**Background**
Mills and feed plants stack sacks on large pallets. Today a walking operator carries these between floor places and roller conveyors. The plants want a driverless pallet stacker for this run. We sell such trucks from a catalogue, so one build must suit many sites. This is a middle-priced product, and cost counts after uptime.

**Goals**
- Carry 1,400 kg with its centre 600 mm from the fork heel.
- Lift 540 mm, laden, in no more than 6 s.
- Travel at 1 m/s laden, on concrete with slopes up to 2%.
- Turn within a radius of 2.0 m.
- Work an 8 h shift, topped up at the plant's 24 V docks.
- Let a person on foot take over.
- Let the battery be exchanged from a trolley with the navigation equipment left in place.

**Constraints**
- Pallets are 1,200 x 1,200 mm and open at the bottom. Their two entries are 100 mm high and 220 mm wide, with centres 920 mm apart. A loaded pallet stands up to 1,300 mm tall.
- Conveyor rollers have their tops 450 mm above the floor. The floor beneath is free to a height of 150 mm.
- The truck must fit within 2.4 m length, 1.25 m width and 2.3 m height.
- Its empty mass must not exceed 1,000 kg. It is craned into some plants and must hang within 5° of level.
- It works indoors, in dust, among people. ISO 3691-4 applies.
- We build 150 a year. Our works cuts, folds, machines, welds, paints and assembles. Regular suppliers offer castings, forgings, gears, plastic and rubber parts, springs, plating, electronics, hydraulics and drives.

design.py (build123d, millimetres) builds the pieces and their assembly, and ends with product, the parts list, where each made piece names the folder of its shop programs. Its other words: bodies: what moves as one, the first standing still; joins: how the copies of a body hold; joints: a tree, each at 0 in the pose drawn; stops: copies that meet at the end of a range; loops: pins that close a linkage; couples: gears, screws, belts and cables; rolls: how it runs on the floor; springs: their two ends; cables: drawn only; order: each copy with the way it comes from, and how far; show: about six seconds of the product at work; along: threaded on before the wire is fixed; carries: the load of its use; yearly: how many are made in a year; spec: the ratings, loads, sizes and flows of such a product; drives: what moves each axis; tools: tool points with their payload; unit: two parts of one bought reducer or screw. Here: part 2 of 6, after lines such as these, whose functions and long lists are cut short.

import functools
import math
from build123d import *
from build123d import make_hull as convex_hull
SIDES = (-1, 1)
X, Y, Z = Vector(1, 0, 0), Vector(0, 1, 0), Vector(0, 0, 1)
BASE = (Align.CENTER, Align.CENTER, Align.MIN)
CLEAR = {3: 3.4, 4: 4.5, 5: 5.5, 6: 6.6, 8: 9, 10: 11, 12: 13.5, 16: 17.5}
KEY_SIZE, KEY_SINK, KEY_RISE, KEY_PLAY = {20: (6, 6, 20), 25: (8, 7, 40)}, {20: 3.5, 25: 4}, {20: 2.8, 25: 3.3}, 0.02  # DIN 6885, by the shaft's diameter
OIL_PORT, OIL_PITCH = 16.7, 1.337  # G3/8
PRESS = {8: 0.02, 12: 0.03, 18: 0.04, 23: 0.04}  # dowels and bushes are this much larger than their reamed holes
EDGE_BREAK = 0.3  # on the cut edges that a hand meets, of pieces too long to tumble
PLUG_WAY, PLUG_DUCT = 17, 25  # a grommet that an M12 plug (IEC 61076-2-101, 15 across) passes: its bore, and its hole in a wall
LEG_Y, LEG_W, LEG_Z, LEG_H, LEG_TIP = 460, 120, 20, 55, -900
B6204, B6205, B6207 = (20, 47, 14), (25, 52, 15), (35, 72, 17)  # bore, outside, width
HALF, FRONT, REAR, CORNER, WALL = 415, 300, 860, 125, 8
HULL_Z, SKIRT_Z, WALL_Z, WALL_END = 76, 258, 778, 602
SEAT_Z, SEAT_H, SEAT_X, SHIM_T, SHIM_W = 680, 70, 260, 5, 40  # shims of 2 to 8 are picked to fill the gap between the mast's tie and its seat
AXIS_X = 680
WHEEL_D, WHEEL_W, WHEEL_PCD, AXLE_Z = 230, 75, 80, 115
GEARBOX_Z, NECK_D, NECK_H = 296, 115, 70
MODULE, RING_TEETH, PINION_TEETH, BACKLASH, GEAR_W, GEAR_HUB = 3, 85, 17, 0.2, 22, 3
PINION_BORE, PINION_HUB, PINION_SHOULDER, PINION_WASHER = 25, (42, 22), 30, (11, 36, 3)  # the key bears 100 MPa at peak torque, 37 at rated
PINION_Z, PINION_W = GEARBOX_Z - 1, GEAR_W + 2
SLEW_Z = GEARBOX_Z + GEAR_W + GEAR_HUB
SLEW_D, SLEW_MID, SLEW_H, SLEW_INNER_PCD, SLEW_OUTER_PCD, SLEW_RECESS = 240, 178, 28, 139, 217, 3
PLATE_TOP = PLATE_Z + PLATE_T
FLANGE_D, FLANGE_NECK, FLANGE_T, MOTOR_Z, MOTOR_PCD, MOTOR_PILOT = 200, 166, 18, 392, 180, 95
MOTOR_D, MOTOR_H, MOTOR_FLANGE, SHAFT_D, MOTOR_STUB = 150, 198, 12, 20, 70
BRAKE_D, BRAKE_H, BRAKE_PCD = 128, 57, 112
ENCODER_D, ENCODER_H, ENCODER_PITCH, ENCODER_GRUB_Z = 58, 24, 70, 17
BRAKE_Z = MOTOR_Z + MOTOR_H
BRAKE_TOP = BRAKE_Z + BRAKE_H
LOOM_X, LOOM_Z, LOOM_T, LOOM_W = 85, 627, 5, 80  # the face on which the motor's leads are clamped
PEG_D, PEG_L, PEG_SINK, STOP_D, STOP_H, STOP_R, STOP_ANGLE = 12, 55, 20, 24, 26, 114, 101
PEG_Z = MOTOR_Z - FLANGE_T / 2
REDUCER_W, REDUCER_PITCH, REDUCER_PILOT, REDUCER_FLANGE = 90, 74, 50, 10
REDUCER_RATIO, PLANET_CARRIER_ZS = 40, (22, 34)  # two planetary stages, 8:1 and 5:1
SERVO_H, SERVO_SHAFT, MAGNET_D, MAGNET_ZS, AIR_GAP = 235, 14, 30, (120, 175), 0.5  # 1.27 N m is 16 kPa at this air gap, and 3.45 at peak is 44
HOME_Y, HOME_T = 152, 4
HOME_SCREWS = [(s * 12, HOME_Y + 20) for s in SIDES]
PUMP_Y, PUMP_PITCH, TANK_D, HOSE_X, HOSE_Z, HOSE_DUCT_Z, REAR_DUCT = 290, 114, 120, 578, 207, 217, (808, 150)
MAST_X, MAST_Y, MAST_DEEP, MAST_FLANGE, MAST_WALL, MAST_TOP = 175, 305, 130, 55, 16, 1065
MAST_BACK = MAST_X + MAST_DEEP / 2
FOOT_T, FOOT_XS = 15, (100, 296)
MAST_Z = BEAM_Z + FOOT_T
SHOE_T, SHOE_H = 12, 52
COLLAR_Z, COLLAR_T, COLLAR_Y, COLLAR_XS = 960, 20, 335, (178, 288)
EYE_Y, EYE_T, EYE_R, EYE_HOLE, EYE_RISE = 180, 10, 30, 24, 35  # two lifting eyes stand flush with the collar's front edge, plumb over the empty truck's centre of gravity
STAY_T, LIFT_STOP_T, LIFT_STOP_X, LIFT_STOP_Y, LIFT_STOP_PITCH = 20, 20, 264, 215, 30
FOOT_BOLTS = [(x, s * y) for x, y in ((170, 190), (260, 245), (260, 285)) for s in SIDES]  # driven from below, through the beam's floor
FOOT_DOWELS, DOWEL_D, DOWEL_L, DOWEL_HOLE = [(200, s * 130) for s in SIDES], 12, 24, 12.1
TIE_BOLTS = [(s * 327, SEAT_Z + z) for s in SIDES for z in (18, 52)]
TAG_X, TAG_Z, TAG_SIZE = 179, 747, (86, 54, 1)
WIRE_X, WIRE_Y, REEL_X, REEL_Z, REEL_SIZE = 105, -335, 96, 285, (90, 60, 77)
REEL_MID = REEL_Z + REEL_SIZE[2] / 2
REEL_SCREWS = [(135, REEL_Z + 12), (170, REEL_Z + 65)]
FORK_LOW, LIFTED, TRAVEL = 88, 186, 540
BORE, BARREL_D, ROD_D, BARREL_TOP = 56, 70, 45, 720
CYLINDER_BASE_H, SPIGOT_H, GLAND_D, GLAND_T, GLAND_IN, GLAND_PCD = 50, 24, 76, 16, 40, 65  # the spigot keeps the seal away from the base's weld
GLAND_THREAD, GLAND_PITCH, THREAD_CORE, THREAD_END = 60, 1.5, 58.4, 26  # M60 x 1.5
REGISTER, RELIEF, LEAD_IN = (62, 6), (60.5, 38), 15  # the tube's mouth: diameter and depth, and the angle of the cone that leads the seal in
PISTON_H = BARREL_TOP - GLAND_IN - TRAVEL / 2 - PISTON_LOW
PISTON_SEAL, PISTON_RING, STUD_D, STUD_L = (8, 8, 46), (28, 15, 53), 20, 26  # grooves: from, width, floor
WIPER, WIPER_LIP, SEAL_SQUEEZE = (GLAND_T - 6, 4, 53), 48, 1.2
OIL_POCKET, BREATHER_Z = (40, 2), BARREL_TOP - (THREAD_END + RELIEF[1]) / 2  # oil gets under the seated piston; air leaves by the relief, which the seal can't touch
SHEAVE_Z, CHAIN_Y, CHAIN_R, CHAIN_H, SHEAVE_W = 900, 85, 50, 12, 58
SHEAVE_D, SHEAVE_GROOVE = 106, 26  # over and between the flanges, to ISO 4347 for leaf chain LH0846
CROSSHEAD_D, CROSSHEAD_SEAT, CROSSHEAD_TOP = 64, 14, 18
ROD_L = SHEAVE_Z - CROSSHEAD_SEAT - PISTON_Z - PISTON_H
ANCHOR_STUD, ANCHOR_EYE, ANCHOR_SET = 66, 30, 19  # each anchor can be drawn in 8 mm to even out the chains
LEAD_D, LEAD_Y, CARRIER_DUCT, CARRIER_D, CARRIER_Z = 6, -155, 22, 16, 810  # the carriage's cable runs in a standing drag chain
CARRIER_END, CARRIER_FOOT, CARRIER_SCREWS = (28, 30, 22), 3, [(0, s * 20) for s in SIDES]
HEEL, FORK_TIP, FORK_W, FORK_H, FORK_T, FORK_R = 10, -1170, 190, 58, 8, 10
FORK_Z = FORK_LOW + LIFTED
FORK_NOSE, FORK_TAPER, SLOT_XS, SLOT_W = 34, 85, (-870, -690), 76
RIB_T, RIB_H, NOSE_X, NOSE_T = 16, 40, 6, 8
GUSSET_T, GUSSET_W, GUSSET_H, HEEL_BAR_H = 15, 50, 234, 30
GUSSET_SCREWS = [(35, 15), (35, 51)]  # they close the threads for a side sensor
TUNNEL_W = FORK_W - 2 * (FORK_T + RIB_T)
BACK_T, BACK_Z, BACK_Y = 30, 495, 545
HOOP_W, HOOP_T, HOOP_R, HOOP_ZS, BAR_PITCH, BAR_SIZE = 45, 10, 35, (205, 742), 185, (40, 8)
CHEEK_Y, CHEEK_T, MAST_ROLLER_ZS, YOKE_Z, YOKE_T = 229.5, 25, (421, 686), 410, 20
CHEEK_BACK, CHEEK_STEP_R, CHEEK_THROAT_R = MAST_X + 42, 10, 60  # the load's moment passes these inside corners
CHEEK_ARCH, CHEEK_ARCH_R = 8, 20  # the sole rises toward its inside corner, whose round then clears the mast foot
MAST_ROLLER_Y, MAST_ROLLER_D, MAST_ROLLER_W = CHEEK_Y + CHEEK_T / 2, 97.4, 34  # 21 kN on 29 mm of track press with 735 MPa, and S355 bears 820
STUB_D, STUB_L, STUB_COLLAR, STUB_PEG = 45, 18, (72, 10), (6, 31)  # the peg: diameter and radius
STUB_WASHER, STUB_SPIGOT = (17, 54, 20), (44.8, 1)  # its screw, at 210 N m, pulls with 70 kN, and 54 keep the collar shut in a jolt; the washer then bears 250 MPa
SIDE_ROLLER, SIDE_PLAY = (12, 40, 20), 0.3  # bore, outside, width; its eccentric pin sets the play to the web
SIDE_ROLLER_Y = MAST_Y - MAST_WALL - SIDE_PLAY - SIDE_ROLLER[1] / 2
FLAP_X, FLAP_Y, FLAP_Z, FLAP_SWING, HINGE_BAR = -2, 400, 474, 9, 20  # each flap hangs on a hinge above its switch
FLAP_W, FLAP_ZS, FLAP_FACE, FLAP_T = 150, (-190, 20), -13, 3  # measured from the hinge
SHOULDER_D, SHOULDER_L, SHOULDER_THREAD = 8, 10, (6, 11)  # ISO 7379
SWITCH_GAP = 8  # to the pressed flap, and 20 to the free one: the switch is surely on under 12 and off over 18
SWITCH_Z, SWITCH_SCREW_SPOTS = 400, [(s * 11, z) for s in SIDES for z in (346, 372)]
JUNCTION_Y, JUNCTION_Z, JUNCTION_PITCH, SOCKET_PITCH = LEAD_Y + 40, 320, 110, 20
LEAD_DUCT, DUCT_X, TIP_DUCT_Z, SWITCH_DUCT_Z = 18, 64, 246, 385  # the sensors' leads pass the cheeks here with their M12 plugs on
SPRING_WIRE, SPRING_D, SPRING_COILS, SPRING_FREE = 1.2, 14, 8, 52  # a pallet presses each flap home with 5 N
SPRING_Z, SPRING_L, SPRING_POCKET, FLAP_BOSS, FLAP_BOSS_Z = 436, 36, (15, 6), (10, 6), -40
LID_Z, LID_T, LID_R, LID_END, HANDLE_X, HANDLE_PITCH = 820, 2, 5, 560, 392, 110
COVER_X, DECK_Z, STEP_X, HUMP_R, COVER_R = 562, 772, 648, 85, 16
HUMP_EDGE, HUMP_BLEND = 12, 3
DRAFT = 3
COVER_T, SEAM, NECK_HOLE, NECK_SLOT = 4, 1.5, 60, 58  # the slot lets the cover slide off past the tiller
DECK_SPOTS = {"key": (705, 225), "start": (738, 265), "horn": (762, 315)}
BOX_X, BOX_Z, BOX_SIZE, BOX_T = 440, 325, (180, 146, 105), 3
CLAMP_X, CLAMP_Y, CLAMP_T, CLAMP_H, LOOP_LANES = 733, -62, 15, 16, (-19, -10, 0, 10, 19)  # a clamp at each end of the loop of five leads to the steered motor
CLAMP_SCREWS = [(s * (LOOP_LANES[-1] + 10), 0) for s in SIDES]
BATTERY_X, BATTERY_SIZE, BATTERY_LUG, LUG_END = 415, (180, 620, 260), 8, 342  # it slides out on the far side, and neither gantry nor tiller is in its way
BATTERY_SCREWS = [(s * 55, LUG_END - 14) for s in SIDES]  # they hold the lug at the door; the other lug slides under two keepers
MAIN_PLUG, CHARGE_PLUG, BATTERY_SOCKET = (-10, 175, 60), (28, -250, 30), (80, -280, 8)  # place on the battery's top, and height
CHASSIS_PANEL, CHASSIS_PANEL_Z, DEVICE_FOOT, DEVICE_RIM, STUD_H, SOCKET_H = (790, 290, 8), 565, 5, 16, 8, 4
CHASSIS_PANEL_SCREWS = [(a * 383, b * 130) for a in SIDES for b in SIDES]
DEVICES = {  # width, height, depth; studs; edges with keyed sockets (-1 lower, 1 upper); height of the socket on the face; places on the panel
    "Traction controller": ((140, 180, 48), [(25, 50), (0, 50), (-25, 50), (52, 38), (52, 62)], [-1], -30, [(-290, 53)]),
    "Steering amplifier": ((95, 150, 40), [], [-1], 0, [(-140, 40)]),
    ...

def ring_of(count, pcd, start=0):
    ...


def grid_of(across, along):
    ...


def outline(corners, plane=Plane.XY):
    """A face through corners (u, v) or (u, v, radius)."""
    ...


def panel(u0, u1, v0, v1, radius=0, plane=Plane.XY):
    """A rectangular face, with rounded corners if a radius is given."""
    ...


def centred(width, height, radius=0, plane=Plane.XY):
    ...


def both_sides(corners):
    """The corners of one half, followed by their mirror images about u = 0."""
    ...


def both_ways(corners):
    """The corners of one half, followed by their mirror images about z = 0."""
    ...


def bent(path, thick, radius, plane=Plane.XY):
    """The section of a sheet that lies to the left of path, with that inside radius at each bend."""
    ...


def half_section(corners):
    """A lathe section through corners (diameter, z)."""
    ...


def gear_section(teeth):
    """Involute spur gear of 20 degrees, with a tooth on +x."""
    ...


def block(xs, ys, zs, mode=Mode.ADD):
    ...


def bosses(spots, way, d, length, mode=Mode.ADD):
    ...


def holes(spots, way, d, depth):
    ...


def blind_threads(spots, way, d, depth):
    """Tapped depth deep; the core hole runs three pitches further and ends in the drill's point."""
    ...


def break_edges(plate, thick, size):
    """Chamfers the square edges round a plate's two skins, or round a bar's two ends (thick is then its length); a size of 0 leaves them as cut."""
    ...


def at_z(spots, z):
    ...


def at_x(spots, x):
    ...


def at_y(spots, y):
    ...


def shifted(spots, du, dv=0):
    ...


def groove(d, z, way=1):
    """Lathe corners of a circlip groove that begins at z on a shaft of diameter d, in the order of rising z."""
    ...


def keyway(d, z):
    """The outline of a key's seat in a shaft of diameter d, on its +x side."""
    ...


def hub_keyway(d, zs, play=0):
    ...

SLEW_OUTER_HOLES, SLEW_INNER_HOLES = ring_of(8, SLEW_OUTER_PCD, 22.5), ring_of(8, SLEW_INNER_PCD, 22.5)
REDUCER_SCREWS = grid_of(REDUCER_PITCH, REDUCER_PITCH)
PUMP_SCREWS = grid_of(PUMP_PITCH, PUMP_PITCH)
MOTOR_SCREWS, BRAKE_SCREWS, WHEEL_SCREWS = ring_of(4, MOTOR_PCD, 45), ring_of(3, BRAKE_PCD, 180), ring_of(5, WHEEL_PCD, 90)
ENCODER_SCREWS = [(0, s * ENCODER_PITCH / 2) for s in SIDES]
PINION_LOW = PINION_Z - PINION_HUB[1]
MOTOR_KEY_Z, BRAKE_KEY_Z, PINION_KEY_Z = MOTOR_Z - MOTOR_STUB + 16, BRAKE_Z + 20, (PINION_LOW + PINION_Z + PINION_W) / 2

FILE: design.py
def make_gearbox_layshaft():
    with BuildPart() as shaft:
        revolve(half_section([(0, 164), (16, 164), (22, 185), (19.95, 185), (19.95, 250), (117, 250), (117, 269), (0, 269)]), Axis.Z)
    return shaft.part


def make_gearbox_output():
    with BuildPart() as shaft:
        revolve(half_section([(0, 0), (49.95, 0), (49.95, 10), (106, 10), (106, 25), (39.95, 25), (39.95, 80), (96, 80), (98, 83.8), (140, 86.8), (140, 97), (34.95, 97), (34.95, 114), (0, 114)]), Axis.Z)
        holes(at_z(WHEEL_SCREWS, 10), Z, 12, 15)
    return shaft.part


def make_wheel_centre():
    with BuildPart() as centre:
        revolve(half_section([(50, -2), (166, -2, 6), (172, -WHEEL_W / 2), (190, -WHEEL_W / 2), (190, WHEEL_W / 2), (172, WHEEL_W / 2), (166, 10, 6), (50, 10)]), Axis.Z)
        holes(at_z(WHEEL_SCREWS, -2), Z, CLEAR[12], 12)
    return centre.part


def make_ring_gear():
    with BuildPart() as gear:
        extrude(gear_section(RING_TEETH), GEAR_W)
        Cylinder(FLANGE_NECK / 2, GEAR_W + GEAR_HUB, align=BASE)
        revolve(half_section([(0, 0), (NECK_D + 2, 0), (NECK_D + 0.04, 1), (NECK_D + 0.04, GEAR_W + GEAR_HUB), (0, GEAR_W + GEAR_HUB)]), Axis.Z, mode=Mode.SUBTRACT)
        holes(at_z(SLEW_INNER_HOLES, 0), Z, CLEAR[8], GEAR_W + GEAR_HUB)
    return gear.part


def make_pinion():
    hub, low = PINION_HUB[0], -PINION_HUB[1]
    with BuildPart() as pinion:
        extrude(gear_section(PINION_TEETH), PINION_W)
        bosses([(0, 0, 0)], -Z, hub, -low)
        revolve(half_section([(0, low), (PINION_BORE, low), (PINION_BORE, PINION_W - 0.5), (PINION_BORE + 1, PINION_W), (0, PINION_W)]), Axis.Z, mode=Mode.SUBTRACT)
        hub_keyway(PINION_BORE, (low, PINION_W), KEY_PLAY)
    return pinion.part


def make_slewing_inner():
    with BuildPart() as ring:
        revolve(half_section([(NECK_D, 0), (SLEW_MID - 6, 0), (SLEW_MID - 6, 8), (SLEW_MID + 6, SLEW_H / 2), (SLEW_MID - 6, SLEW_H - 8), (SLEW_MID - 6, SLEW_H), (NECK_D, SLEW_H)]), Axis.Z)
        holes(at_z(SLEW_INNER_HOLES, 0), Z, CLEAR[8], SLEW_H)
    return ring.part


def make_slewing_outer():
    with BuildPart() as ring:
        revolve(half_section([(SLEW_D, 0), (SLEW_MID - 5.8, 0), (SLEW_MID - 5.8, 8), (SLEW_MID + 6.2, SLEW_H / 2), (SLEW_MID - 5.8, SLEW_H - 8), (SLEW_MID - 5.8, SLEW_H), (SLEW_D, SLEW_H)]), Axis.Z)
        holes(at_z(SLEW_OUTER_HOLES, 0), Z, 8, SLEW_H)
    return ring.part


FLANGE_H = MOTOR_Z - SLEW_Z - SLEW_H


def make_motor_flange():
    seat = GEARBOX_Z + NECK_H + 2 - SLEW_Z - SLEW_H
    with BuildPart() as flange:
        revolve(half_section([(NECK_D + 2, 0), (FLANGE_NECK - 2, 0), (FLANGE_NECK, 1), (FLANGE_NECK, FLANGE_H - FLANGE_T), (FLANGE_D, FLANGE_H - FLANGE_T), (FLANGE_D, FLANGE_H - 1), (FLANGE_D - 2, FLANGE_H),
                              (MOTOR_PILOT + 2, FLANGE_H), (MOTOR_PILOT + 0.04, FLANGE_H - 1), (MOTOR_PILOT + 0.04, seat), (NECK_D + 0.04, seat), (NECK_D + 0.04, 1)]), Axis.Z)
        holes(at_z(SLEW_INNER_HOLES, 0), Z, CLEAR[8], FLANGE_H)
        holes(at_z(SLEW_INNER_HOLES, FLANGE_H), -Z, 15, 10)
        holes(at_z(ring_of(4, MOTOR_PCD, 45), FLANGE_H), -Z, 8, FLANGE_T)
        holes([(0, FLANGE_D / 2, FLANGE_H - FLANGE_T / 2)], -Y, PEG_D - PRESS[PEG_D], PEG_SINK + 2)
    return flange.part


MOTOR_STUDS = [(MOTOR_D / 2 + 14, y, MOTOR_H - 30) for y in (-26, 0, 26)]


def make_motor_stator():
    with BuildPart() as stator:
        revolve(half_section([(25.1, -4), (MOTOR_PILOT, -4), (MOTOR_PILOT, 0), (FLANGE_D, 0), (FLANGE_D, MOTOR_FLANGE), (MOTOR_D - 8, MOTOR_FLANGE), (MOTOR_D - 8, MOTOR_H - 16), (MOTOR_D, MOTOR_H - 16),
                              (MOTOR_D, MOTOR_H), (25.1, MOTOR_H), (25.1, MOTOR_H - 18), (81, MOTOR_H - 18), (81, 16), (25.1, 16)]), Axis.Z)
        with Locations((0, 0, 30)), PolarLocations(MOTOR_D / 2 - 3, 24):
            Box(6, 4, MOTOR_H - 60, align=BASE)  # cooling ribs
        block((MOTOR_D / 2 - 18, MOTOR_D / 2 + 26), (-40, 40), (MOTOR_H - 62, MOTOR_H - 42))
        bosses(MOTOR_STUDS, -Z, 12, 12)
        holes(at_z(MOTOR_SCREWS, 0), Z, CLEAR[8], MOTOR_FLANGE)
        holes(at_z(BRAKE_SCREWS, MOTOR_H), -Z, 6, 16)
    return stator.part


def make_motor_rotor():
    top = MOTOR_H + BRAKE_H + ENCODER_H - 2
    with BuildPart() as rotor:
        revolve(half_section([(0, -MOTOR_STUB), (SHAFT_D - 1, -MOTOR_STUB), (SHAFT_D, 0.5 - MOTOR_STUB), (SHAFT_D, -8), (25, -8), (25, 16.1), (80, 16.1), (80, MOTOR_H - 18.1), (25, MOTOR_H - 18.1), (25, MOTOR_H + 8),
                              (SHAFT_D, MOTOR_H + 8), (SHAFT_D, top - 0.5), (SHAFT_D - 1, top), (0, top)]), Axis.Z)
        for z in (MOTOR_KEY_Z, BRAKE_KEY_Z):
            extrude(keyway(SHAFT_D, z - MOTOR_Z), SHAFT_D / 2, mode=Mode.SUBTRACT)
    return rotor.part


def make_key(d):
    with BuildPart() as key:
        extrude(keyway(d, 0), KEY_SIZE[d][1])
    return key.part


def make_brake_body():
    with BuildPart() as body:
        revolve(half_section([(40, 0), (BRAKE_D, 0), (BRAKE_D, 9), (BRAKE_D - 2, 9), (BRAKE_D - 2, 25), (BRAKE_D, 25), (BRAKE_D, BRAKE_H - 2), (BRAKE_D - 4, BRAKE_H), (40, BRAKE_H), (40, 18.1), (98, 18.1), (98, 8.9), (40, 8.9)]), Axis.Z)
        holes(at_z(BRAKE_SCREWS, 0), Z, CLEAR[6], BRAKE_H)
        holes(at_z(ENCODER_SCREWS, BRAKE_H), -Z, 4, 10)
    return body.part


def make_brake_disc():
    with BuildPart() as disc:
        revolve(half_section([(SHAFT_D, 8), (34, 8), (34, 9), (96, 9), (96, 18), (34, 18), (34, 32), (SHAFT_D, 32)]), Axis.Z)
        hub_keyway(SHAFT_D, (8, 32))
    return disc.part


def make_loom_bracket():
    """Lies on the brake, and turns the clamp of the motor's leads with the steering unit."""
    reach, root = BRAKE_D / 2 + 2, LOOM_X - LOOM_T
    with BuildPart() as bracket:
        extrude(bent([(-reach, BRAKE_TOP), (root, BRAKE_TOP), (root, LOOM_Z - CLAMP_T)], LOOM_T, LOOM_T, Plane.XZ), reach, both=True)
        with BuildSketch(Plane.XY.offset(BRAKE_Z)):
            Circle(reach)
            Rectangle(LOOM_X, LOOM_W, align=(Align.MIN, Align.CENTER))
            Circle(ENCODER_PITCH / 2 + 10, mode=Mode.SUBTRACT)
        extrude(amount=BRAKE_H + LOOM_T, mode=Mode.INTERSECT)
        holes(at_z(BRAKE_SCREWS, BRAKE_TOP), Z, CLEAR[6], LOOM_T)
        holes(at_x(shifted(CLAMP_SCREWS, 0, LOOM_Z), LOOM_X), -X, 5, LOOM_T)
    return bracket.part


def make_encoder_case():
    with BuildPart() as case:
        with BuildSketch():
            SlotCenterToCenter(ENCODER_PITCH, 14, rotation=90)
        extrude(amount=3)
        Cylinder(ENCODER_D / 2, ENCODER_H, align=BASE)
        holes([(0, 0, 0)], Z, 28.1, ENCODER_H)
        holes([(0, 0, 8)], Z, 46, 4)
        holes([(0, 0, ENCODER_GRUB_Z)], -X, 4, ENCODER_D / 2)  # for the key to the hub's set screw
        holes(at_z(ENCODER_SCREWS, 0), Z, CLEAR[4], 3)
    return case.part


def make_encoder_hub():
    with BuildPart() as hub:
        revolve(half_section([(SHAFT_D, 1), (28, 1), (28, 8.1), (45, 8.1), (45, 11.9), (28, 11.9), (28, ENCODER_H - 2), (SHAFT_D, ENCODER_H - 2)]), Axis.Z)
        holes([(0, 0, ENCODER_GRUB_Z)], -X, 3, ENCODER_D / 2)
    return hub.part


def make_steering_motor():
    """Servo and planetary reducer, with the origin on its flange."""
    low, top = PLANET_CARRIER_ZS
    with BuildPart() as motor:
        extrude(centred(REDUCER_W, REDUCER_W, 8), REDUCER_FLANGE)
        Cylinder(40, 92, align=BASE)
        bosses([(0, 0, 0)], -Z, REDUCER_PILOT - 0.04, 38)
        extrude(centred(62, 62, 6, Plane.XY.offset(92)), SERVO_H - 122)
        bosses([(0, 0, SERVO_H)], -Z, 58, 30)  # absolute encoder
        block((-43, -31), (-14, 14), (SERVO_H - 65, SERVO_H - 38))
        holes([(0, 0, -38)], Z, PINION_SHOULDER + 0.06, 60)
        holes([(0, 0, low)], Z, 60, top - low)
        holes([(0, 0, top)], Z, SERVO_SHAFT + 0.06, SERVO_H - 10 - top)
        holes([(0, 0, MAGNET_ZS[0] - 0.1)], Z, MAGNET_D + 2 * AIR_GAP, MAGNET_ZS[1] - MAGNET_ZS[0] + 0.2)
        holes(at_z(REDUCER_SCREWS, 0), Z, CLEAR[6], REDUCER_FLANGE)
    return motor.part


def make_steering_rotor():
    """The servo's rotor, whose shaft runs from the reducer's sun wheel up into the encoder."""
    sun = PLANET_CARRIER_ZS[1] + 0.5
    with BuildPart() as rotor:
        bosses([(0, 0, sun)], Z, SERVO_SHAFT, SERVO_H - 12 - sun)
        bosses([(0, 0, MAGNET_ZS[0])], Z, MAGNET_D, MAGNET_ZS[1] - MAGNET_ZS[0])
    return rotor.part


OUTPUT_END = PINION_LOW + 0.5 - PLATE_TOP


def make_steering_output():
    """The reducer's output shaft, with its planet carrier."""
    shoulder, low, top = PINION_Z + PINION_W - PLATE_TOP, PLANET_CARRIER_ZS[0] + 0.1, PLANET_CARRIER_ZS[1] - 0.1
    with BuildPart() as shaft:
        revolve(half_section([(0, OUTPUT_END), (PINION_BORE - 1, OUTPUT_END), (PINION_BORE, OUTPUT_END + 0.5), (PINION_BORE, shoulder), (PINION_SHOULDER, shoulder), (PINION_SHOULDER, low), (59, low), (59, top), (0, top)]), Axis.Z)
        extrude(keyway(PINION_BORE, PINION_KEY_Z - PLATE_TOP), PINION_BORE / 2, mode=Mode.SUBTRACT)
        holes([(0, 0, OUTPUT_END)], Z, 10, 22)
    return shaft.part


def make_steering_stop():
    with BuildPart() as stop:
        revolve(half_section([(CLEAR[10], 0), (STOP_D, 0), (STOP_D, STOP_H - 1), (STOP_D - 2, STOP_H), (CLEAR[10], STOP_H)]), Axis.Z)
    return stop.part


def make_home_bracket():
    with BuildPart() as bracket:
        extrude(bent([(HOME_Y, PEG_Z - PLATE_TOP + 20), (HOME_Y, 0), (HOME_Y + 30, 0)], HOME_T, HOME_T, Plane.YZ), 22, both=True)
        holes(at_z(HOME_SCREWS, 0), Z, CLEAR[5], HOME_T)
        holes([(0, HOME_Y, PEG_Z - PLATE_TOP)], Y, 12, HOME_T)
    return bracket.part


def make_barrel_sensor():
    """M12 x 1 sensor, with its face on z = 0."""
    with BuildPart() as sensor:
        revolve(half_section([(0, 0), (11, 0), (12, -0.5), (12, -32), (9, -32), (9, -40), (0, -40)]), Axis.Z)
    return sensor.part


PUMP_PORT_Z, PUMP_BLOCK, PUMP_H = 42, 45, 270


def make_pump_block():
    with BuildPart() as manifold:
        extrude(centred(PUMP_PITCH + 24, PUMP_PITCH + 24, 12), 10)
        extrude(centred(2 * PUMP_BLOCK, 2 * PUMP_BLOCK, 4), 70)
        bosses([(PUMP_BLOCK, -20, PUMP_PORT_Z)], X, 36, 52)  # lowering valve's coil
        bosses([(PUMP_BLOCK, 24, PUMP_PORT_Z)], X, 22, 34)  # relief valve
        bosses([(-PUMP_BLOCK, 0, PUMP_PORT_Z)], -X, 22, 20)  # G3/8 outlet
        holes(at_z(PUMP_SCREWS, 0), Z, CLEAR[8], 10)
    return manifold.part


def make_pump_motor():
    with BuildPart() as motor:
        revolve(half_section([(0, 70), (88, 70), (114, 84), (114, PUMP_H - 40), (118, PUMP_H - 40), (118, PUMP_H, 10), (0, PUMP_H)]), Axis.Z)
        bosses([(0, s * 25, PUMP_H) for s in SIDES], Z, 12, 10)
    return motor.part


def make_pump_tank():
    with BuildPart() as tank:
        revolve(half_section([(TANK_D, 0), (TANK_D, -150, 16), (0, -150), (0, -147), (TANK_D - 6, -147, 13), (TANK_D - 6, 0)]), Axis.Z)
    return tank.part


def make_battery():
    length, width, height = BATTERY_SIZE
    with BuildPart() as battery:
        extrude(centred(length, width, 8), height)
        extrude(centred(length - 40, 2 * LUG_END, 8), BATTERY_LUG)
        extrude(panel(-45, 45, width / 2 - 10, width / 2 + 40, 10, Plane.XY.offset(height / 2)), 12)  # handle, to draw it out
        extrude(panel(-37, 37, width / 2, width / 2 + 30, 4, Plane.XY.offset(height / 2)), 12, mode=Mode.SUBTRACT)
        for (x, y, rise), size in ((MAIN_PLUG, (60, 80)), (CHARGE_PLUG, (48, 30))):
            extrude(centred(*size, 4, Plane((x, y, height))), rise)
        bosses(at_z([BATTERY_SOCKET[:2]], height), Z, 14, BATTERY_SOCKET[2])  # M12, for the management's CAN lead
        for s in SIDES:  # lifting eyes
            extrude(panel(-25, 25, height - 10, height + 36, 10, Plane.XZ.offset(s * 60)), 3, both=True)
        holes([(0, -70, height + 18)], Y, 22, 140)
        holes(at_z(BATTERY_SCREWS, 0), Z, CLEAR[8], BATTERY_LUG)
    return battery.part


def device_screws(name):
    width, height, _ = DEVICES[name][0]
    return [(0, s * (height / 2 - 7)) for s in SIDES] if width < 80 else grid_of(width - 20, height - 14)


def make_device(name):
    """A controller, contactor or fuse block on its foot, with the origin under its middle."""
    (width, height, depth), studs, edges, front, _ = DEVICES[name]
    with BuildPart() as device:
        extrude(centred(width, height, 5), DEVICE_FOOT)
        extrude(centred(width - 4, height - 2 * DEVICE_RIM, 8), depth)
        chamfer(device.edges().group_by(Axis.Z)[-1], 2)
        if studs:
            bosses(at_z(studs, depth), Z, 12, STUD_H)
        for s in edges:
            block((10 - width / 2, width / 2 - 10), (0, s * (height / 2 - DEVICE_RIM + SOCKET_H)), (DEVICE_FOOT + 1, 28))
        if front is not None:
            block((-width / 3, width / 3), (front - 8, front + 8), (depth, depth + STUD_H))
        holes(at_z(device_screws(name), 0), Z, CLEAR[5], DEVICE_FOOT)
    return device.part


DEVICE_SCREWS = [(u + a, v + b) for name, (*_, places) in DEVICES.items() for u, v in places for a, b in device_screws(name)]


def make_controller_panel():
    with BuildPart() as plate:
        extrude(centred(*CHASSIS_PANEL[:2], 8), CHASSIS_PANEL[2])
        holes(at_z(CHASSIS_PANEL_SCREWS, 0), Z, CLEAR[6], CHASSIS_PANEL[2])
        holes(at_z(DEVICE_SCREWS, 0), Z, 5, CHASSIS_PANEL[2])
    return plate.part


# ---- Mast and lift

STAY_Z = SEAT_Z - STAY_T
LIFT_STOP_SCREWS = [(LIFT_STOP_X, s * LIFT_STOP_Y + k * LIFT_STOP_PITCH / 2) for s in SIDES for k in SIDES]


def make_upright(edge=EDGE_BREAK):
    """The back of the channel lies on y = 0; both uprights are tapped alike."""
    with BuildPart() as upright:
        extrude(outline(both_sides([(MAST_DEEP / 2, 0), (MAST_DEEP / 2, MAST_FLANGE), (MAST_DEEP / 2 - MAST_WALL, MAST_FLANGE), (MAST_DEEP / 2 - MAST_WALL, MAST_WALL)])), MAST_TOP - MAST_Z)
        break_edges(upright, MAST_TOP - MAST_Z, edge)
        holes(at_y(shifted(REEL_SCREWS, -MAST_X, -MAST_Z), 0), Y, 5, MAST_WALL)
    return upright.part


def make_mast_foot(edge=EDGE_BREAK):
    with BuildPart() as foot:
        extrude(panel(*FOOT_XS, -MAST_Y - SHOE_T, MAST_Y + SHOE_T, 4), FOOT_T)
        break_edges(foot, FOOT_T, edge)
        holes(at_z(FOOT_BOLTS, 0), Z, 12, FOOT_T)
        holes(at_z(FOOT_DOWELS, 0), Z, DOWEL_HOLE, FOOT_T)
        holes([(MAST_X, 0, 0)], Z, 30.5, FOOT_T)
    return foot.part


def make_mast_shoe():
    with BuildPart() as shoe:
        extrude(outline([(FOOT_XS[0] + 4, 0), (FOOT_XS[1] - 6, 0), (FOOT_XS[1] - 6, SHOE_H, 4), (FOOT_XS[0] + 4, SHOE_H, 4)], Plane.XZ), SHOE_T / 2, both=True)
    return shoe.part


def make_mast_collar(edge=EDGE_BREAK):
    front, back = COLLAR_XS
    with BuildPart() as collar:
        extrude(outline([(front, -MAST_Y), (front, -COLLAR_Y, 10), (back, -COLLAR_Y, 35), (back, COLLAR_Y, 35), (front, COLLAR_Y, 10), (front, MAST_Y), (MAST_BACK, MAST_Y), (MAST_BACK, -MAST_Y)]), COLLAR_T)
        break_edges(collar, COLLAR_T, edge)
        blind_threads(at_z(LIFT_STOP_SCREWS, 0), Z, 8, 12)
    return collar.part


def make_lifting_eye():
    """Rated 500 kg; takes a 2 t bow shackle (EN 13889: pin 16, jaw 22). It lies in the plane of the two-leg sling."""
    with BuildPart() as eye:
        with BuildSketch(Plane.YZ):
            Rectangle(2 * EYE_R, EYE_RISE, align=(Align.CENTER, Align.MIN))
            with Locations((0, EYE_RISE)):
                Circle(EYE_R)
        extrude(amount=EYE_T)
        holes([(0, 0, EYE_RISE)], X, EYE_HOLE, EYE_T)
    return eye.part


def make_lift_stop():
    with BuildPart() as stop:  # fitted after the carriage
        extrude(panel(CHEEK_BACK + CHEEK_STEP_R, COLLAR_XS[1] - 6, -LIFT_STOP_PITCH, LIFT_STOP_PITCH, 4), -LIFT_STOP_T)
        holes([(LIFT_STOP_X, s * LIFT_STOP_PITCH / 2, 0) for s in SIDES], -Z, CLEAR[8], LIFT_STOP_T)
    return stop.part


def make_mast_tie(edge=EDGE_BREAK):
    with BuildPart() as tie:
        extrude(panel(-MAST_Y - 42, MAST_Y + 42, SEAT_Z, SEAT_Z + SEAT_H, 4, Plane.YZ), SEAT_X - MAST_BACK)
        break_edges(tie, SEAT_X - MAST_BACK, edge)
        holes(at_x(TIE_BOLTS, 0), X, CLEAR[12], SEAT_X - MAST_BACK)
    return tie.part


def make_mast_stay(edge=EDGE_BREAK):
    with BuildPart() as stay:  # guides the cylinder and takes the chains' fixed ends
        half = [(MAST_Y, SEAT_X - 10), (MAST_Y, MAST_BACK), (205, MAST_BACK), (185, MAST_X + 28, 10), (50, MAST_X + 28, 10), (50, MAST_X - 50, 45)]
        extrude(outline([(c[1], c[0], *c[2:]) for c in both_sides(half)]), STAY_T)
        break_edges(stay, STAY_T, edge)
        holes([(MAST_X, 0, 0)], Z, BARREL_D + 1.5, STAY_T)
        holes([(MAST_X + CHAIN_R, s * CHAIN_Y, 0) for s in SIDES], Z, CLEAR[12], STAY_T)
        holes([(MAST_X + CHAIN_R, LEAD_Y, 0)], Z, CARRIER_DUCT, STAY_T)
        blind_threads(at_z(shifted(CARRIER_SCREWS, MAST_X + CHAIN_R, LEAD_Y), STAY_T), -Z, 4, 10)
    return stay.part


def make_drag_chain_end():
    with BuildPart() as end:
        extrude(centred(CARRIER_END[0], 2 * CARRIER_SCREWS[1][1] + 10, 4), CARRIER_FOOT)
        extrude(centred(*CARRIER_END[:2], 2), CARRIER_END[2])
        holes([(0, 0, 0)], Z, PLUG_WAY, CARRIER_END[2])
        holes([(0, 0, 0)], Z, CARRIER_DUCT + 3, CARRIER_FOOT + 0.5)  # room for the grommet's lip
        holes(at_z(CARRIER_SCREWS, 0), Z, CLEAR[4], CARRIER_FOOT)
    return end.part


def make_data_plate():
    """Its print gives the truck's mass, 900 kg, and the sling plan: unladen, forks down, two legs of 1.5 m or more on the mast's lifting eyes."""
    with BuildPart() as plate:
        extrude(centred(*TAG_SIZE[:2], 3), TAG_SIZE[2])
    return plate.part


def make_height_encoder():
    length, depth, height = REEL_SIZE
    with BuildPart() as reel:
        extrude(panel(REEL_X, REEL_X + length, REEL_Z, REEL_Z + height, 6, Plane.XZ.offset(MAST_Y)), depth)
        bosses([(WIRE_X, WIRE_Y, REEL_Z + height)], Z, 14, 14)
        bosses([(REEL_X + length, WIRE_Y, REEL_MID)], X, 40, 36)
        holes(at_y(REEL_SCREWS, -MAST_Y), -Y, CLEAR[5], depth)
    return reel.part


PORT_Z = HOSE_Z - MAST_Z

def make_cylinder_base():
    top = CYLINDER_BASE_H + SPIGOT_H
    with BuildPart() as base:
        revolve(half_section([(0, 2 - FOOT_T), (28, 2 - FOOT_T), (30, 3 - FOOT_T), (30, 0), (BARREL_D, 0), (BARREL_D, CYLINDER_BASE_H - 3), (BARREL_D - 6, CYLINDER_BASE_H), (BORE - 0.1, CYLINDER_BASE_H), (BORE - 0.1, top - 1), (BORE - 2, top), (0, top)]), Axis.Z)
        blind_threads([(0, 0, 2 - FOOT_T)], Z, 12, 18)
        holes([(0, 0, top)], -Z, *OIL_POCKET)
        holes([(0, 0, top)], -Z, 10, top - PORT_Z + 6)
        block((BARREL_D / 2 - 3, BARREL_D), (-20, 20), (PORT_Z - 14, PORT_Z + 14), Mode.SUBTRACT)
        holes([(BARREL_D / 2 - 3, 0, PORT_Z)], -X, OIL_PORT, 14)
        holes([(BARREL_D / 2 - 3, 0, PORT_Z)], -X, 15.25, 19)
        holes([(BARREL_D / 2, 0, PORT_Z)], -X, 8, BARREL_D / 2)
    return base.part


BARREL_L = BARREL_TOP - MAST_Z - CYLINDER_BASE_H


def barrel_section(thread=GLAND_THREAD, bore=BORE):
    """Lathe corners of the tube: from its mouth in, the gland's register and thread, the relief, and the seal's lead-in cone."""
    cone = RELIEF[1] + (THREAD_CORE - bore) / 2 / math.tan(math.radians(LEAD_IN))
    mouth = [(BARREL_D, 0), (REGISTER[0] + 1, 0), (REGISTER[0], 0.5), REGISTER, (thread, REGISTER[1]), (thread, THREAD_END), (RELIEF[0], THREAD_END), RELIEF, (THREAD_CORE, RELIEF[1]), (bore, cone)]
    return [(BARREL_D, 0), *((d, BARREL_L - depth) for d, depth in mouth), (bore, 0)]


def make_cylinder_tube():
    with BuildPart() as tube:
        revolve(half_section(barrel_section()), Axis.Z)
        holes([(0, 0, BREATHER_Z - MAST_Z - CYLINDER_BASE_H)], X, 8, BARREL_D)
    return tube.part


GLAND_THREAD_ZS = (2 - THREAD_END, -REGISTER[1] - 3)


def make_gland():
    start, width, floor = WIPER
    guide, pilot, nose, (low, high) = ROD_D + 0.1, REGISTER[0] - 0.06, BORE - 2, GLAND_THREAD_ZS
    core, step = GLAND_THREAD - 2.3, 0.5 - REGISTER[1]
    with BuildPart() as gland:  # screws into the tube, so that nothing is welded near the mouth
        revolve(half_section([(guide + 2, -GLAND_IN), (nose, -GLAND_IN), (nose, low), (core, low), (GLAND_THREAD, low + 1.2), (GLAND_THREAD, high), (core, high), (core, step), (pilot - 1, step), (pilot, step + 0.5), (pilot, 0),
                              (GLAND_D, 0), (GLAND_D, GLAND_T - 1), (GLAND_D - 2, GLAND_T), (WIPER_LIP, GLAND_T), (WIPER_LIP, start + width), (floor, start + width), (floor, start), (guide, start), (guide, 1 - GLAND_IN)]), Axis.Z)
        holes(at_z(ring_of(2, GLAND_PCD), GLAND_T), -Z, 5, 6)  # for a pin spanner
    return gland.part


def make_wiper():
    _, width, floor = WIPER
    lip, foot = ROD_D - SEAL_SQUEEZE / 2, floor + SEAL_SQUEEZE / 2
    with BuildPart() as wiper:
        revolve(half_section([(ROD_D + 1, 0), (foot, 0), (foot, width - 0.2), (WIPER_LIP - 0.2, width - 0.2), (ROD_D + 1.5, 7), (lip, 7), (lip, 6), (ROD_D + 1, 3)]), Axis.Z)
    return wiper.part


def make_piston():
    land = BORE - 0.2
    grooves = [c for start, width, floor in (PISTON_SEAL, PISTON_RING) for c in ((land, start), (floor, start), (floor, start + width), (land, start + width))]
    with BuildPart() as piston:  # its long neck ends the stroke at the gland
        revolve(half_section([(0, 0), (land - 3, 0), (land, 1.5), *grooves, (land, 52), (53, 54), (53, PISTON_H), (16.4, PISTON_H), (16.4, PISTON_H + 5), (STUD_D, PISTON_H + 5),
                              (STUD_D, PISTON_H + STUD_L - 2), (STUD_D - 4, PISTON_H + STUD_L), (0, PISTON_H + STUD_L)]), Axis.Z)
    return piston.part


def make_guide_ring():
    _, width, floor = PISTON_RING
    with BuildPart() as ring:
        add(make_ring(floor, BORE - 0.05, width - 0.2))
        block((0, BORE), (-1, 1), (0, width), Mode.SUBTRACT)
    return ring.part


def rod_section(d=ROD_D):
    """Lathe corners of the rod, whose top leads the wiper on."""
    tip = ROD_D - 2
    return [(0, 0), (d, 0), (d, ROD_L - (d - tip) / 2 / math.tan(math.radians(LEAD_IN))), (tip, ROD_L), (0, ROD_L)]


def make_rod():
    with BuildPart() as rod:
        revolve(half_section(rod_section()), Axis.Z)
        blind_threads([(0, 0, 0)], Z, STUD_D, STUD_L + 5)
        blind_threads([(0, 0, ROD_L)], -Z, 16, 28)
    return rod.part


def make_burst_valve():
    with BuildPart() as valve:
        with BuildSketch():
            RegularPolygon(11, 6, major_radius=False)
        extrude(amount=30)
        bosses([(0, 0, -11)], Z, OIL_PORT, 55)
        holes([(0, 0, -11)], Z, 7, 55)
    return valve.part


def make_breather():
    with BuildPart() as breather:
        with BuildSketch():
            RegularPolygon(5.5, 6, major_radius=False)
        extrude(amount=6)
        bosses([(0, 0, 0)], -Z, 8, 5)
        holes([(0, 0, -5)], Z, 3, 11)
    return breather.part


SHEAVE_IN = CHAIN_Y - 26  # the chain runs between the two bearings
SHEAVE_OUT, SHEAVE_Y = SHEAVE_IN + SHEAVE_W, SHEAVE_IN + SHEAVE_W / 2


def make_crosshead():
    """Along z; the rod comes from +x."""
    journal = lambda corners: [(d - 0.02 if d == B6207[0] else d, z) for d, z in corners]
    half = [(CROSSHEAD_D, SHEAVE_IN - 12), (CROSSHEAD_D - 10, SHEAVE_IN - 7), (42, SHEAVE_IN - 7), (42, SHEAVE_IN), *journal([(B6207[0], SHEAVE_IN), *groove(B6207[0], SHEAVE_OUT), (B6207[0], SHEAVE_OUT + 5)]), (B6207[0] - 2, SHEAVE_OUT + 6), (0, SHEAVE_OUT + 6)]
    with BuildPart() as head:
        revolve(half_section([*((d, -z) for d, z in half[::-1]), *half]), Axis.Z)
        holes([(CROSSHEAD_SEAT, 0, 0)], X, ROD_D + 0.1, CROSSHEAD_D)
        holes([(-CROSSHEAD_TOP, 0, 0)], -X, 26, CROSSHEAD_D)
        holes([(-CROSSHEAD_D / 2, 0, 0)], X, CLEAR[16], CROSSHEAD_D)
    return head.part


def make_sheave():
    tread, end, seat = 2 * CHAIN_R - CHAIN_H, SHEAVE_W / 2, SHEAVE_W / 2 - B6207[2]
    chain = CHAIN_Y - SHEAVE_Y
    with BuildPart() as sheave:  # grooved for the chain
        revolve(half_section(both_ways([(65, seat), (B6207[1] - 0.02, seat), (B6207[1] - 0.02, end - 0.5), (B6207[1] + 1, end), (SHEAVE_D, end)])), Axis.Z)
        revolve(panel(tread / 2, SHEAVE_D, chain - SHEAVE_GROOVE / 2, chain + SHEAVE_GROOVE / 2, plane=Plane.XZ), Axis.Z, mode=Mode.SUBTRACT)
    return sheave.part


def make_chain_anchor():
    """M12 anchor bolt for a leaf chain; the stud runs down from z = 0."""
    with BuildPart() as anchor:
        extrude(outline([(-9, 0), (9, 0), (9, ANCHOR_EYE + 8, 6), (-9, ANCHOR_EYE + 8, 6)], Plane.XZ), 15, both=True)
        block((-10, 10), (-11.5, 11.5), (ANCHOR_EYE - 12, ANCHOR_EYE + 10), Mode.SUBTRACT)
        bosses([(0, -17, ANCHOR_EYE)], Y, 5, 34)
        bosses([(0, 0, 0)], -Z, 12, ANCHOR_STUD)
    return anchor.part


# ---- Carriage

FORK_BOTTOM = FORK_Z - FORK_H
SWITCH_SCREWS = [spot for s in SIDES for spot in shifted(SWITCH_SCREW_SPOTS, s * FLAP_Y)]
JUNCTION_SCREWS = [(JUNCTION_Y + s * JUNCTION_PITCH / 2, JUNCTION_Z) for s in SIDES]
BACK_X = HEEL + BACK_T
HINGE_L = FLAP_W - 2 * FLAP_T - 1


def make_fork(edge=EDGE_BREAK):
    with BuildPart() as fork:
        extrude(bent([(FORK_W / 2, -FORK_H), (FORK_W / 2, 0), (-FORK_W / 2, 0), (-FORK_W / 2, -FORK_H)], FORK_T, FORK_R, Plane.YZ.offset(FORK_TIP)), HEEL - FORK_TIP)
        extrude(outline([(FORK_TIP, -FORK_NOSE), (FORK_TIP, -FORK_H), (FORK_TIP + FORK_TAPER, -FORK_H)], Plane.XZ), FORK_W, both=True, mode=Mode.SUBTRACT)
        extrude(panel(*SLOT_XS, -SLOT_W / 2, SLOT_W / 2, 8), -FORK_T, mode=Mode.SUBTRACT)
        break_edges(fork, FORK_T, edge)
    return fork.part


def make_fork_rib():
    with BuildPart() as rib:
        extrude(outline([(HEEL, -FORK_H), (HEEL, RIB_H - FORK_H), (-900, RIB_H - FORK_H), (-900, 20 - FORK_H), (-700, -FORK_H)], Plane.XZ), RIB_T / 2, both=True)
    return rib.part


NOSE_Z = -FORK_T - (FORK_NOSE - FORK_T) / 2


def make_fork_nose():
    with BuildPart() as nose:
        extrude(outline(both_sides([(FORK_W / 2 - FORK_T, -FORK_NOSE), (FORK_W / 2 - FORK_T, -FORK_T, FORK_R)]), Plane.YZ), NOSE_T)
        holes([(0, 0, NOSE_Z)], X, 12, NOSE_T)
    return nose.part


def make_carriage_plate(edge=EDGE_BREAK):
    near, far, roof = LEG_Y - TUNNEL_W / 2, LEG_Y + TUNNEL_W / 2, FORK_Z - FORK_T
    with BuildPart() as plate:
        extrude(outline(both_sides([(near, FORK_BOTTOM), (near, roof, 8), (far, roof, 8), (far, FORK_BOTTOM), (BACK_Y, FORK_BOTTOM), (BACK_Y, BACK_Z)]), Plane.YZ), BACK_T)
        break_edges(plate, BACK_T, edge)
        holes([(0, s * FLAP_Y, SPRING_Z) for s in SIDES], X, *SPRING_POCKET)
        holes([(0, s * FLAP_Y, SWITCH_Z) for s in SIDES], X, 32, BACK_T)
        blind_threads(at_x(SWITCH_SCREWS, BACK_T), -X, 4, 12)
        blind_threads(at_x(JUNCTION_SCREWS, BACK_T), -X, 5, 12)
    return plate.part


def make_heel_gusset():
    with BuildPart() as gusset:  # backs the fork's outer rib beside the leg's tunnel
        extrude(outline([(0, 0), (GUSSET_W, 0, 10), (GUSSET_W, 84), (12, GUSSET_H), (0, GUSSET_H)], Plane.XZ), GUSSET_T / 2, both=True)
        holes(at_y(GUSSET_SCREWS, -GUSSET_T / 2), Y, 6, GUSSET_T)
    return gusset.part


def make_heel_bar():
    """Carries the pull of the fork's top on behind the plate and into the cheek, so that it doesn't crowd into the fork's inner corner."""
    with BuildPart() as bar:
        extrude(panel(0, GUSSET_W, 0, HEEL_BAR_H, plane=Plane.XZ), (BACK_Y - GUSSET_T - MAST_ROLLER_Y) / 2, both=True)
    return bar.part


def make_heel_knee():
    with BuildPart() as knee:  # backs the fork's inner rib, under the heel bar
        extrude(outline([(0, 0), (GUSSET_W, 0, 10), (GUSSET_W, FORK_H - FORK_T), (0, FORK_H - FORK_T)], Plane.XZ), GUSSET_T / 2, both=True)
        holes([(DUCT_X - BACK_X, -GUSSET_T / 2, TIP_DUCT_Z - FORK_BOTTOM)], Y, LEAD_DUCT, GUSSET_T)
    return knee.part


def make_carriage_cheek():
    high = MAST_ROLLER_ZS[1]
    front, heel = MAST_X - 60, MAST_BACK - 3
    sole, shoulder = MAST_Z + LIFTED, COLLAR_Z - LIFT_STOP_T - (TRAVEL - LIFTED)  # they meet the mast foot and the lift stop
    with BuildPart() as cheek:
        extrude(outline([(BACK_X, FORK_BOTTOM + 6), (BACK_X + GUSSET_W, FORK_BOTTOM + 6, 10), (BACK_X + GUSSET_W, sole + CHEEK_ARCH, CHEEK_ARCH_R), (MAST_X, sole), (heel, sole, 25), (heel, shoulder, 2),
                         (CHEEK_BACK, shoulder, CHEEK_STEP_R), (CHEEK_BACK, high + 45, 30), (front, high + 45, 30), (front, BACK_Z - 5, CHEEK_THROAT_R), (BACK_X, BACK_Z - 5)], Plane.XZ), CHEEK_T / 2, both=True)
        holes([(DUCT_X, -CHEEK_T / 2, z) for z in (TIP_DUCT_Z, SWITCH_DUCT_Z)], Y, LEAD_DUCT, CHEEK_T)
        holes([(MAST_X, -CHEEK_T / 2, z) for z in MAST_ROLLER_ZS], Y, STUB_D, CHEEK_T)
        holes([(MAST_X - STUB_PEG[1], -CHEEK_T / 2, z) for z in MAST_ROLLER_ZS], Y, STUB_PEG[0] + 0.2, CHEEK_T)
    return cheek.part


def make_chain_yoke():
    end, front = CHEEK_Y - CHEEK_T / 2, MAST_X - CHAIN_R + 22
    with BuildPart() as yoke:
        half = [(end, BACK_X), (end, front), (58, front, 6), (58, MAST_X - 64, 25)]
        extrude(outline([(c[1], c[0], *c[2:]) for c in both_sides(half)]), YOKE_T)
        holes([(MAST_X - CHAIN_R, s * CHAIN_Y, 0) for s in SIDES], Z, CLEAR[12], YOKE_T)
        holes([(MAST_X - CHAIN_R, LEAD_Y, 0)], Z, CARRIER_DUCT, YOKE_T)
        blind_threads(at_z(shifted(CARRIER_SCREWS, MAST_X - CHAIN_R, LEAD_Y), YOKE_T), -Z, 4, 10)
    return yoke.part


def make_mast_roller_inner():
    """Stub, collar and inner ring of a combined bearing, with the pocket and pin of its side roller; the collar's face lies on z = 0."""
    (collar, low), (pin, roller, width) = STUB_COLLAR, SIDE_ROLLER
    high, middle, stub = low + MAST_ROLLER_W, SIDE_ROLLER_Y - MAST_ROLLER_Y, STUB_D - 0.03
    with BuildPart() as ring:
        revolve(half_section([(0, -STUB_L), (stub - 2, -STUB_L), (stub, 1 - STUB_L), (stub, 0), (collar, 0), (collar, low - 0.5), (58, low - 0.5), (58, low + 5), (70, low + 5), (70, high - 5), (58, high - 5), (58, high), (0, high)]), Axis.Z)
        block((-width / 2 - 0.1, width / 2 + 0.1), (-roller / 2 - 0.5, roller / 2 + 0.5), (middle - roller / 2 - 0.5, high), Mode.SUBTRACT)
        bosses([(-width / 2 - 1, 0, middle)], X, pin, width + 2)
        bosses([(-STUB_PEG[1], 0, 0)], -Z, STUB_PEG[0], 8)  # keeps the side roller upright
        holes([(0, 0, -STUB_L)], Z, 16, STUB_L + 3)
    return ring.part


def make_mast_roller_outer():
    with BuildPart() as ring:
        revolve(half_section([(58.4, 0), (MAST_ROLLER_D, 0, 2), (MAST_ROLLER_D, MAST_ROLLER_W, 3), (58.4, MAST_ROLLER_W), (58.4, MAST_ROLLER_W - 4.9), (70.1, MAST_ROLLER_W - 4.9), (70.1, 4.9), (58.4, 4.9)]), Axis.Z)
    return ring.part


def make_stub_washer():
    """Bridges the cheek's bore, in which its spigot centres it; the face that bears lies on z = 0."""
    (bore, outside, thick), (spigot, depth) = STUB_WASHER, STUB_SPIGOT
    with BuildPart() as washer:
        revolve(half_section([(bore, -depth), (spigot, -depth), (spigot, 0), (outside, 0), (outside, thick - 1), (outside - 2, thick), (bore, thick)]), Axis.Z)
    return washer.part


def make_side_roller():
    pin, outside, width = SIDE_ROLLER
    with BuildPart() as roller:
        revolve(half_section([(pin + 0.06, -width / 2), (outside, -width / 2, 2), (outside, width / 2, 2), (pin + 0.06, width / 2)]), Axis.Z)
    return roller.part


def make_backrest_hoop():
    low, high = HOOP_ZS
    side = BACK_Y + HOOP_T
    with BuildPart() as hoop:
        extrude(bent([(side, low), (side, high), (-side, high), (-side, low)], HOOP_T, HOOP_R, Plane.YZ), HOOP_W)
    return hoop.part


def make_backrest_rail():
    with BuildPart() as rail:
        extrude(panel(0, HOOP_W, 0, HOOP_T, plane=Plane.XZ), BACK_Y, both=True)
    return rail.part


BAR_L = HOOP_ZS[1] - BACK_Z - 2 * HOOP_T


def make_backrest_bar():
    with BuildPart() as bar:
        extrude(centred(*BAR_SIZE), BAR_L)
    return bar.part


def make_wire_tab():
    with BuildPart() as tab:
        extrude(outline([(HEEL + HOOP_W, -12), (WIRE_X + 12, -12, 10), (WIRE_X + 12, 12, 10), (HEEL + HOOP_W, 12)]), -6)
        holes([(WIRE_X, 0, 0)], -Z, 6.6, 6)
    return tab.part


def make_pallet_flap():
    """Drawn pressed, about its hinge: the ears meet the carriage plate with their lower ends, and with their upper corners when it hangs free."""
    (low, high), half, swing = FLAP_ZS, FLAP_W / 2, math.radians(FLAP_SWING)
    ear, face = HEEL - FLAP_X, FLAP_FACE - FLAP_T
    with BuildPart() as flap:
        extrude(bent([(ear, half), (face, half), (face, -half), (ear, -half)], FLAP_T, FLAP_T, Plane.XY.offset(low)), high - low)
        extrude(outline([(ear, low + 30), (ear, high), ((ear - high * math.sin(swing)) / math.cos(swing), high)], Plane.XZ), half, both=True, mode=Mode.SUBTRACT)
        holes([(0, -half, 0)], Y, SHOULDER_D + 0.2, FLAP_W)
    return flap.part


def make_flap_hinge():
    with BuildPart() as bar:
        extrude(panel(HEEL - FLAP_X - HINGE_BAR, HEEL - FLAP_X, -HINGE_BAR / 2, HINGE_BAR / 2, plane=Plane.XZ), HINGE_L / 2, both=True)
        for s in SIDES:
            blind_threads([(0, s * HINGE_L / 2, 0)], -s * Y, SHOULDER_THREAD[0], SHOULDER_THREAD[1] + 2)
    return bar.part


def make_flap_boss():
    return make_ring(0, *FLAP_BOSS)  # seats the spring


def make_shoulder_screw():
    """The shoulder's end lies on z = 0."""
    (d, length), top = SHOULDER_THREAD, SHOULDER_L + 5.5
    with BuildPart() as screw:  # ISO 7379
        revolve(half_section([(0, top), (13, top), (13, SHOULDER_L), (SHOULDER_D, SHOULDER_L), (SHOULDER_D, 0), (4.6, 0), (4.6, -2.6), (d, -2.6), (d, -length), (0, -length)]), Axis.Z)
        with BuildSketch(Plane.XY.offset(top)):
            RegularPolygon(2, 6, major_radius=False)
        extrude(amount=-3.3, mode=Mode.SUBTRACT)
    return screw.part


def make_flap_spring():
    return make_ring(SPRING_D - 2 * SPRING_WIRE, SPRING_D, SPRING_L)


def make_pallet_switch():
    with BuildPart() as switch:
        extrude(panel(-20, 20, SWITCH_Z - 100, SWITCH_Z + 20, 4, Plane.YZ), 40)
        extrude(panel(-22, 22, SWITCH_Z + 14, SWITCH_Z + 22, 2, Plane.YZ), 46)
        bosses([(0, 0, SWITCH_Z)], -X, 30, BACK_X - FLAP_X - FLAP_FACE - SWITCH_GAP)
        holes(at_x(SWITCH_SCREW_SPOTS, 0), X, CLEAR[4], 40)
    return switch.part


def make_junction():
    with BuildPart() as junction:
        extrude(centred(JUNCTION_PITCH + 20, 34, 5, Plane.YZ), 20)
        bosses([(20, k * SOCKET_PITCH, 0) for k in range(-2, 3)], X, 14, 10)
        holes([(0, s * JUNCTION_PITCH / 2, 0) for s in SIDES], X, CLEAR[5], 20)
    return junction.part


# ---- Covers

SLOPE = math.tan(math.radians(DRAFT))
DECK_UP = Vector(SLOPE, 0, 1).normalized()
DECK = {name: Vector(x, y, DECK_Z - (x - STEP_X) * SLOPE) for name, (x, y) in DECK_SPOTS.items()}
BOX = Plane((BOX_X, -HALF - BOX_SIZE[2], BOX_Z), X, -Y).location  # on the charging box's face, z outward
LID_X = (FRONT - LID_T + LID_END) / 2


def cover_body(inset=0, front=COVER_X, bottom=SKIRT_Z + SEAM):
    """The solid under the rear cover's skin, less inset all round; it is drawn off its tool along +x."""
    rear = REAR - inset
    side = lambda x: HALF - inset - (x - WALL_END) * SLOPE
    top = lambda x: LID_Z - (x - COVER_X) * SLOPE
    with BuildPart() as body:
        extrude(outline([(front, -side(front)), (rear, -side(rear), CORNER - inset), (rear, side(rear), CORNER - inset), (front, side(front))], Plane.XY.offset(bottom)), LID_Z + 50 - bottom)
        with BuildSketch(Plane.XZ):
            add(outline([(front - 50, bottom - 50), (REAR + 50, bottom - 50), (REAR + 50, DECK_Z - (REAR + 50 - STEP_X) * SLOPE), (STEP_X, DECK_Z, 25), (WALL_END + 4, top(WALL_END + 4), 25), (front - 50, top(front - 50))]))
            if inset:
                offset(amount=-inset)
        extrude(amount=HALF + 50, both=True, mode=Mode.INTERSECT)
        deck = [f for f in body.faces() if f.center().Z > DECK_Z - 30 and f.normal_at().Z > 0.3]
        fillet([e for f in deck for e in f.edges() if sum(e in g.edges() for g in deck) == 1 and e.center().X > front + 1], COVER_R - inset)
    radius, flare, crown = HUMP_R - inset, math.radians(8), Plane((COVER_X, 0, LID_Z), z_dir=DECK_UP)
    tip = (AXIS_X + radius * math.sin(flare), radius * math.cos(flare))
    root = tip[1] + (tip[0] - front) * math.tan(flare)
    with BuildSketch(Plane.XY.offset(DECK_Z - 30)) as tongue:  # the raised tongue round the tiller
        with BuildLine():
            Polyline(tip, (front, root), (front, -root), (tip[0], -tip[1]))
            ThreePointArc((tip[0], -tip[1]), (AXIS_X + radius, 0), tip)
        make_face()
    with BuildPart() as foot:
        add(body.part)
        extrude(tongue.sketch, 150)
        fillet([e for e in foot.edges(Select.NEW) if e.center().X > front + 1], HUMP_BLEND + inset)
        split(bisect_by=crown.offset(-HUMP_EDGE - 2 - inset), keep=Keep.BOTTOM)
    with BuildPart() as whole:
        extrude(tongue.sketch, 100)
        split(bisect_by=crown.offset(-inset), keep=Keep.BOTTOM)
        fillet([e for e in whole.faces().sort_by(Axis.Z)[-1].edges() if e.center().X > front + 1], HUMP_EDGE - inset)
        add(body.part)
        add(foot.part)
    return whole.part
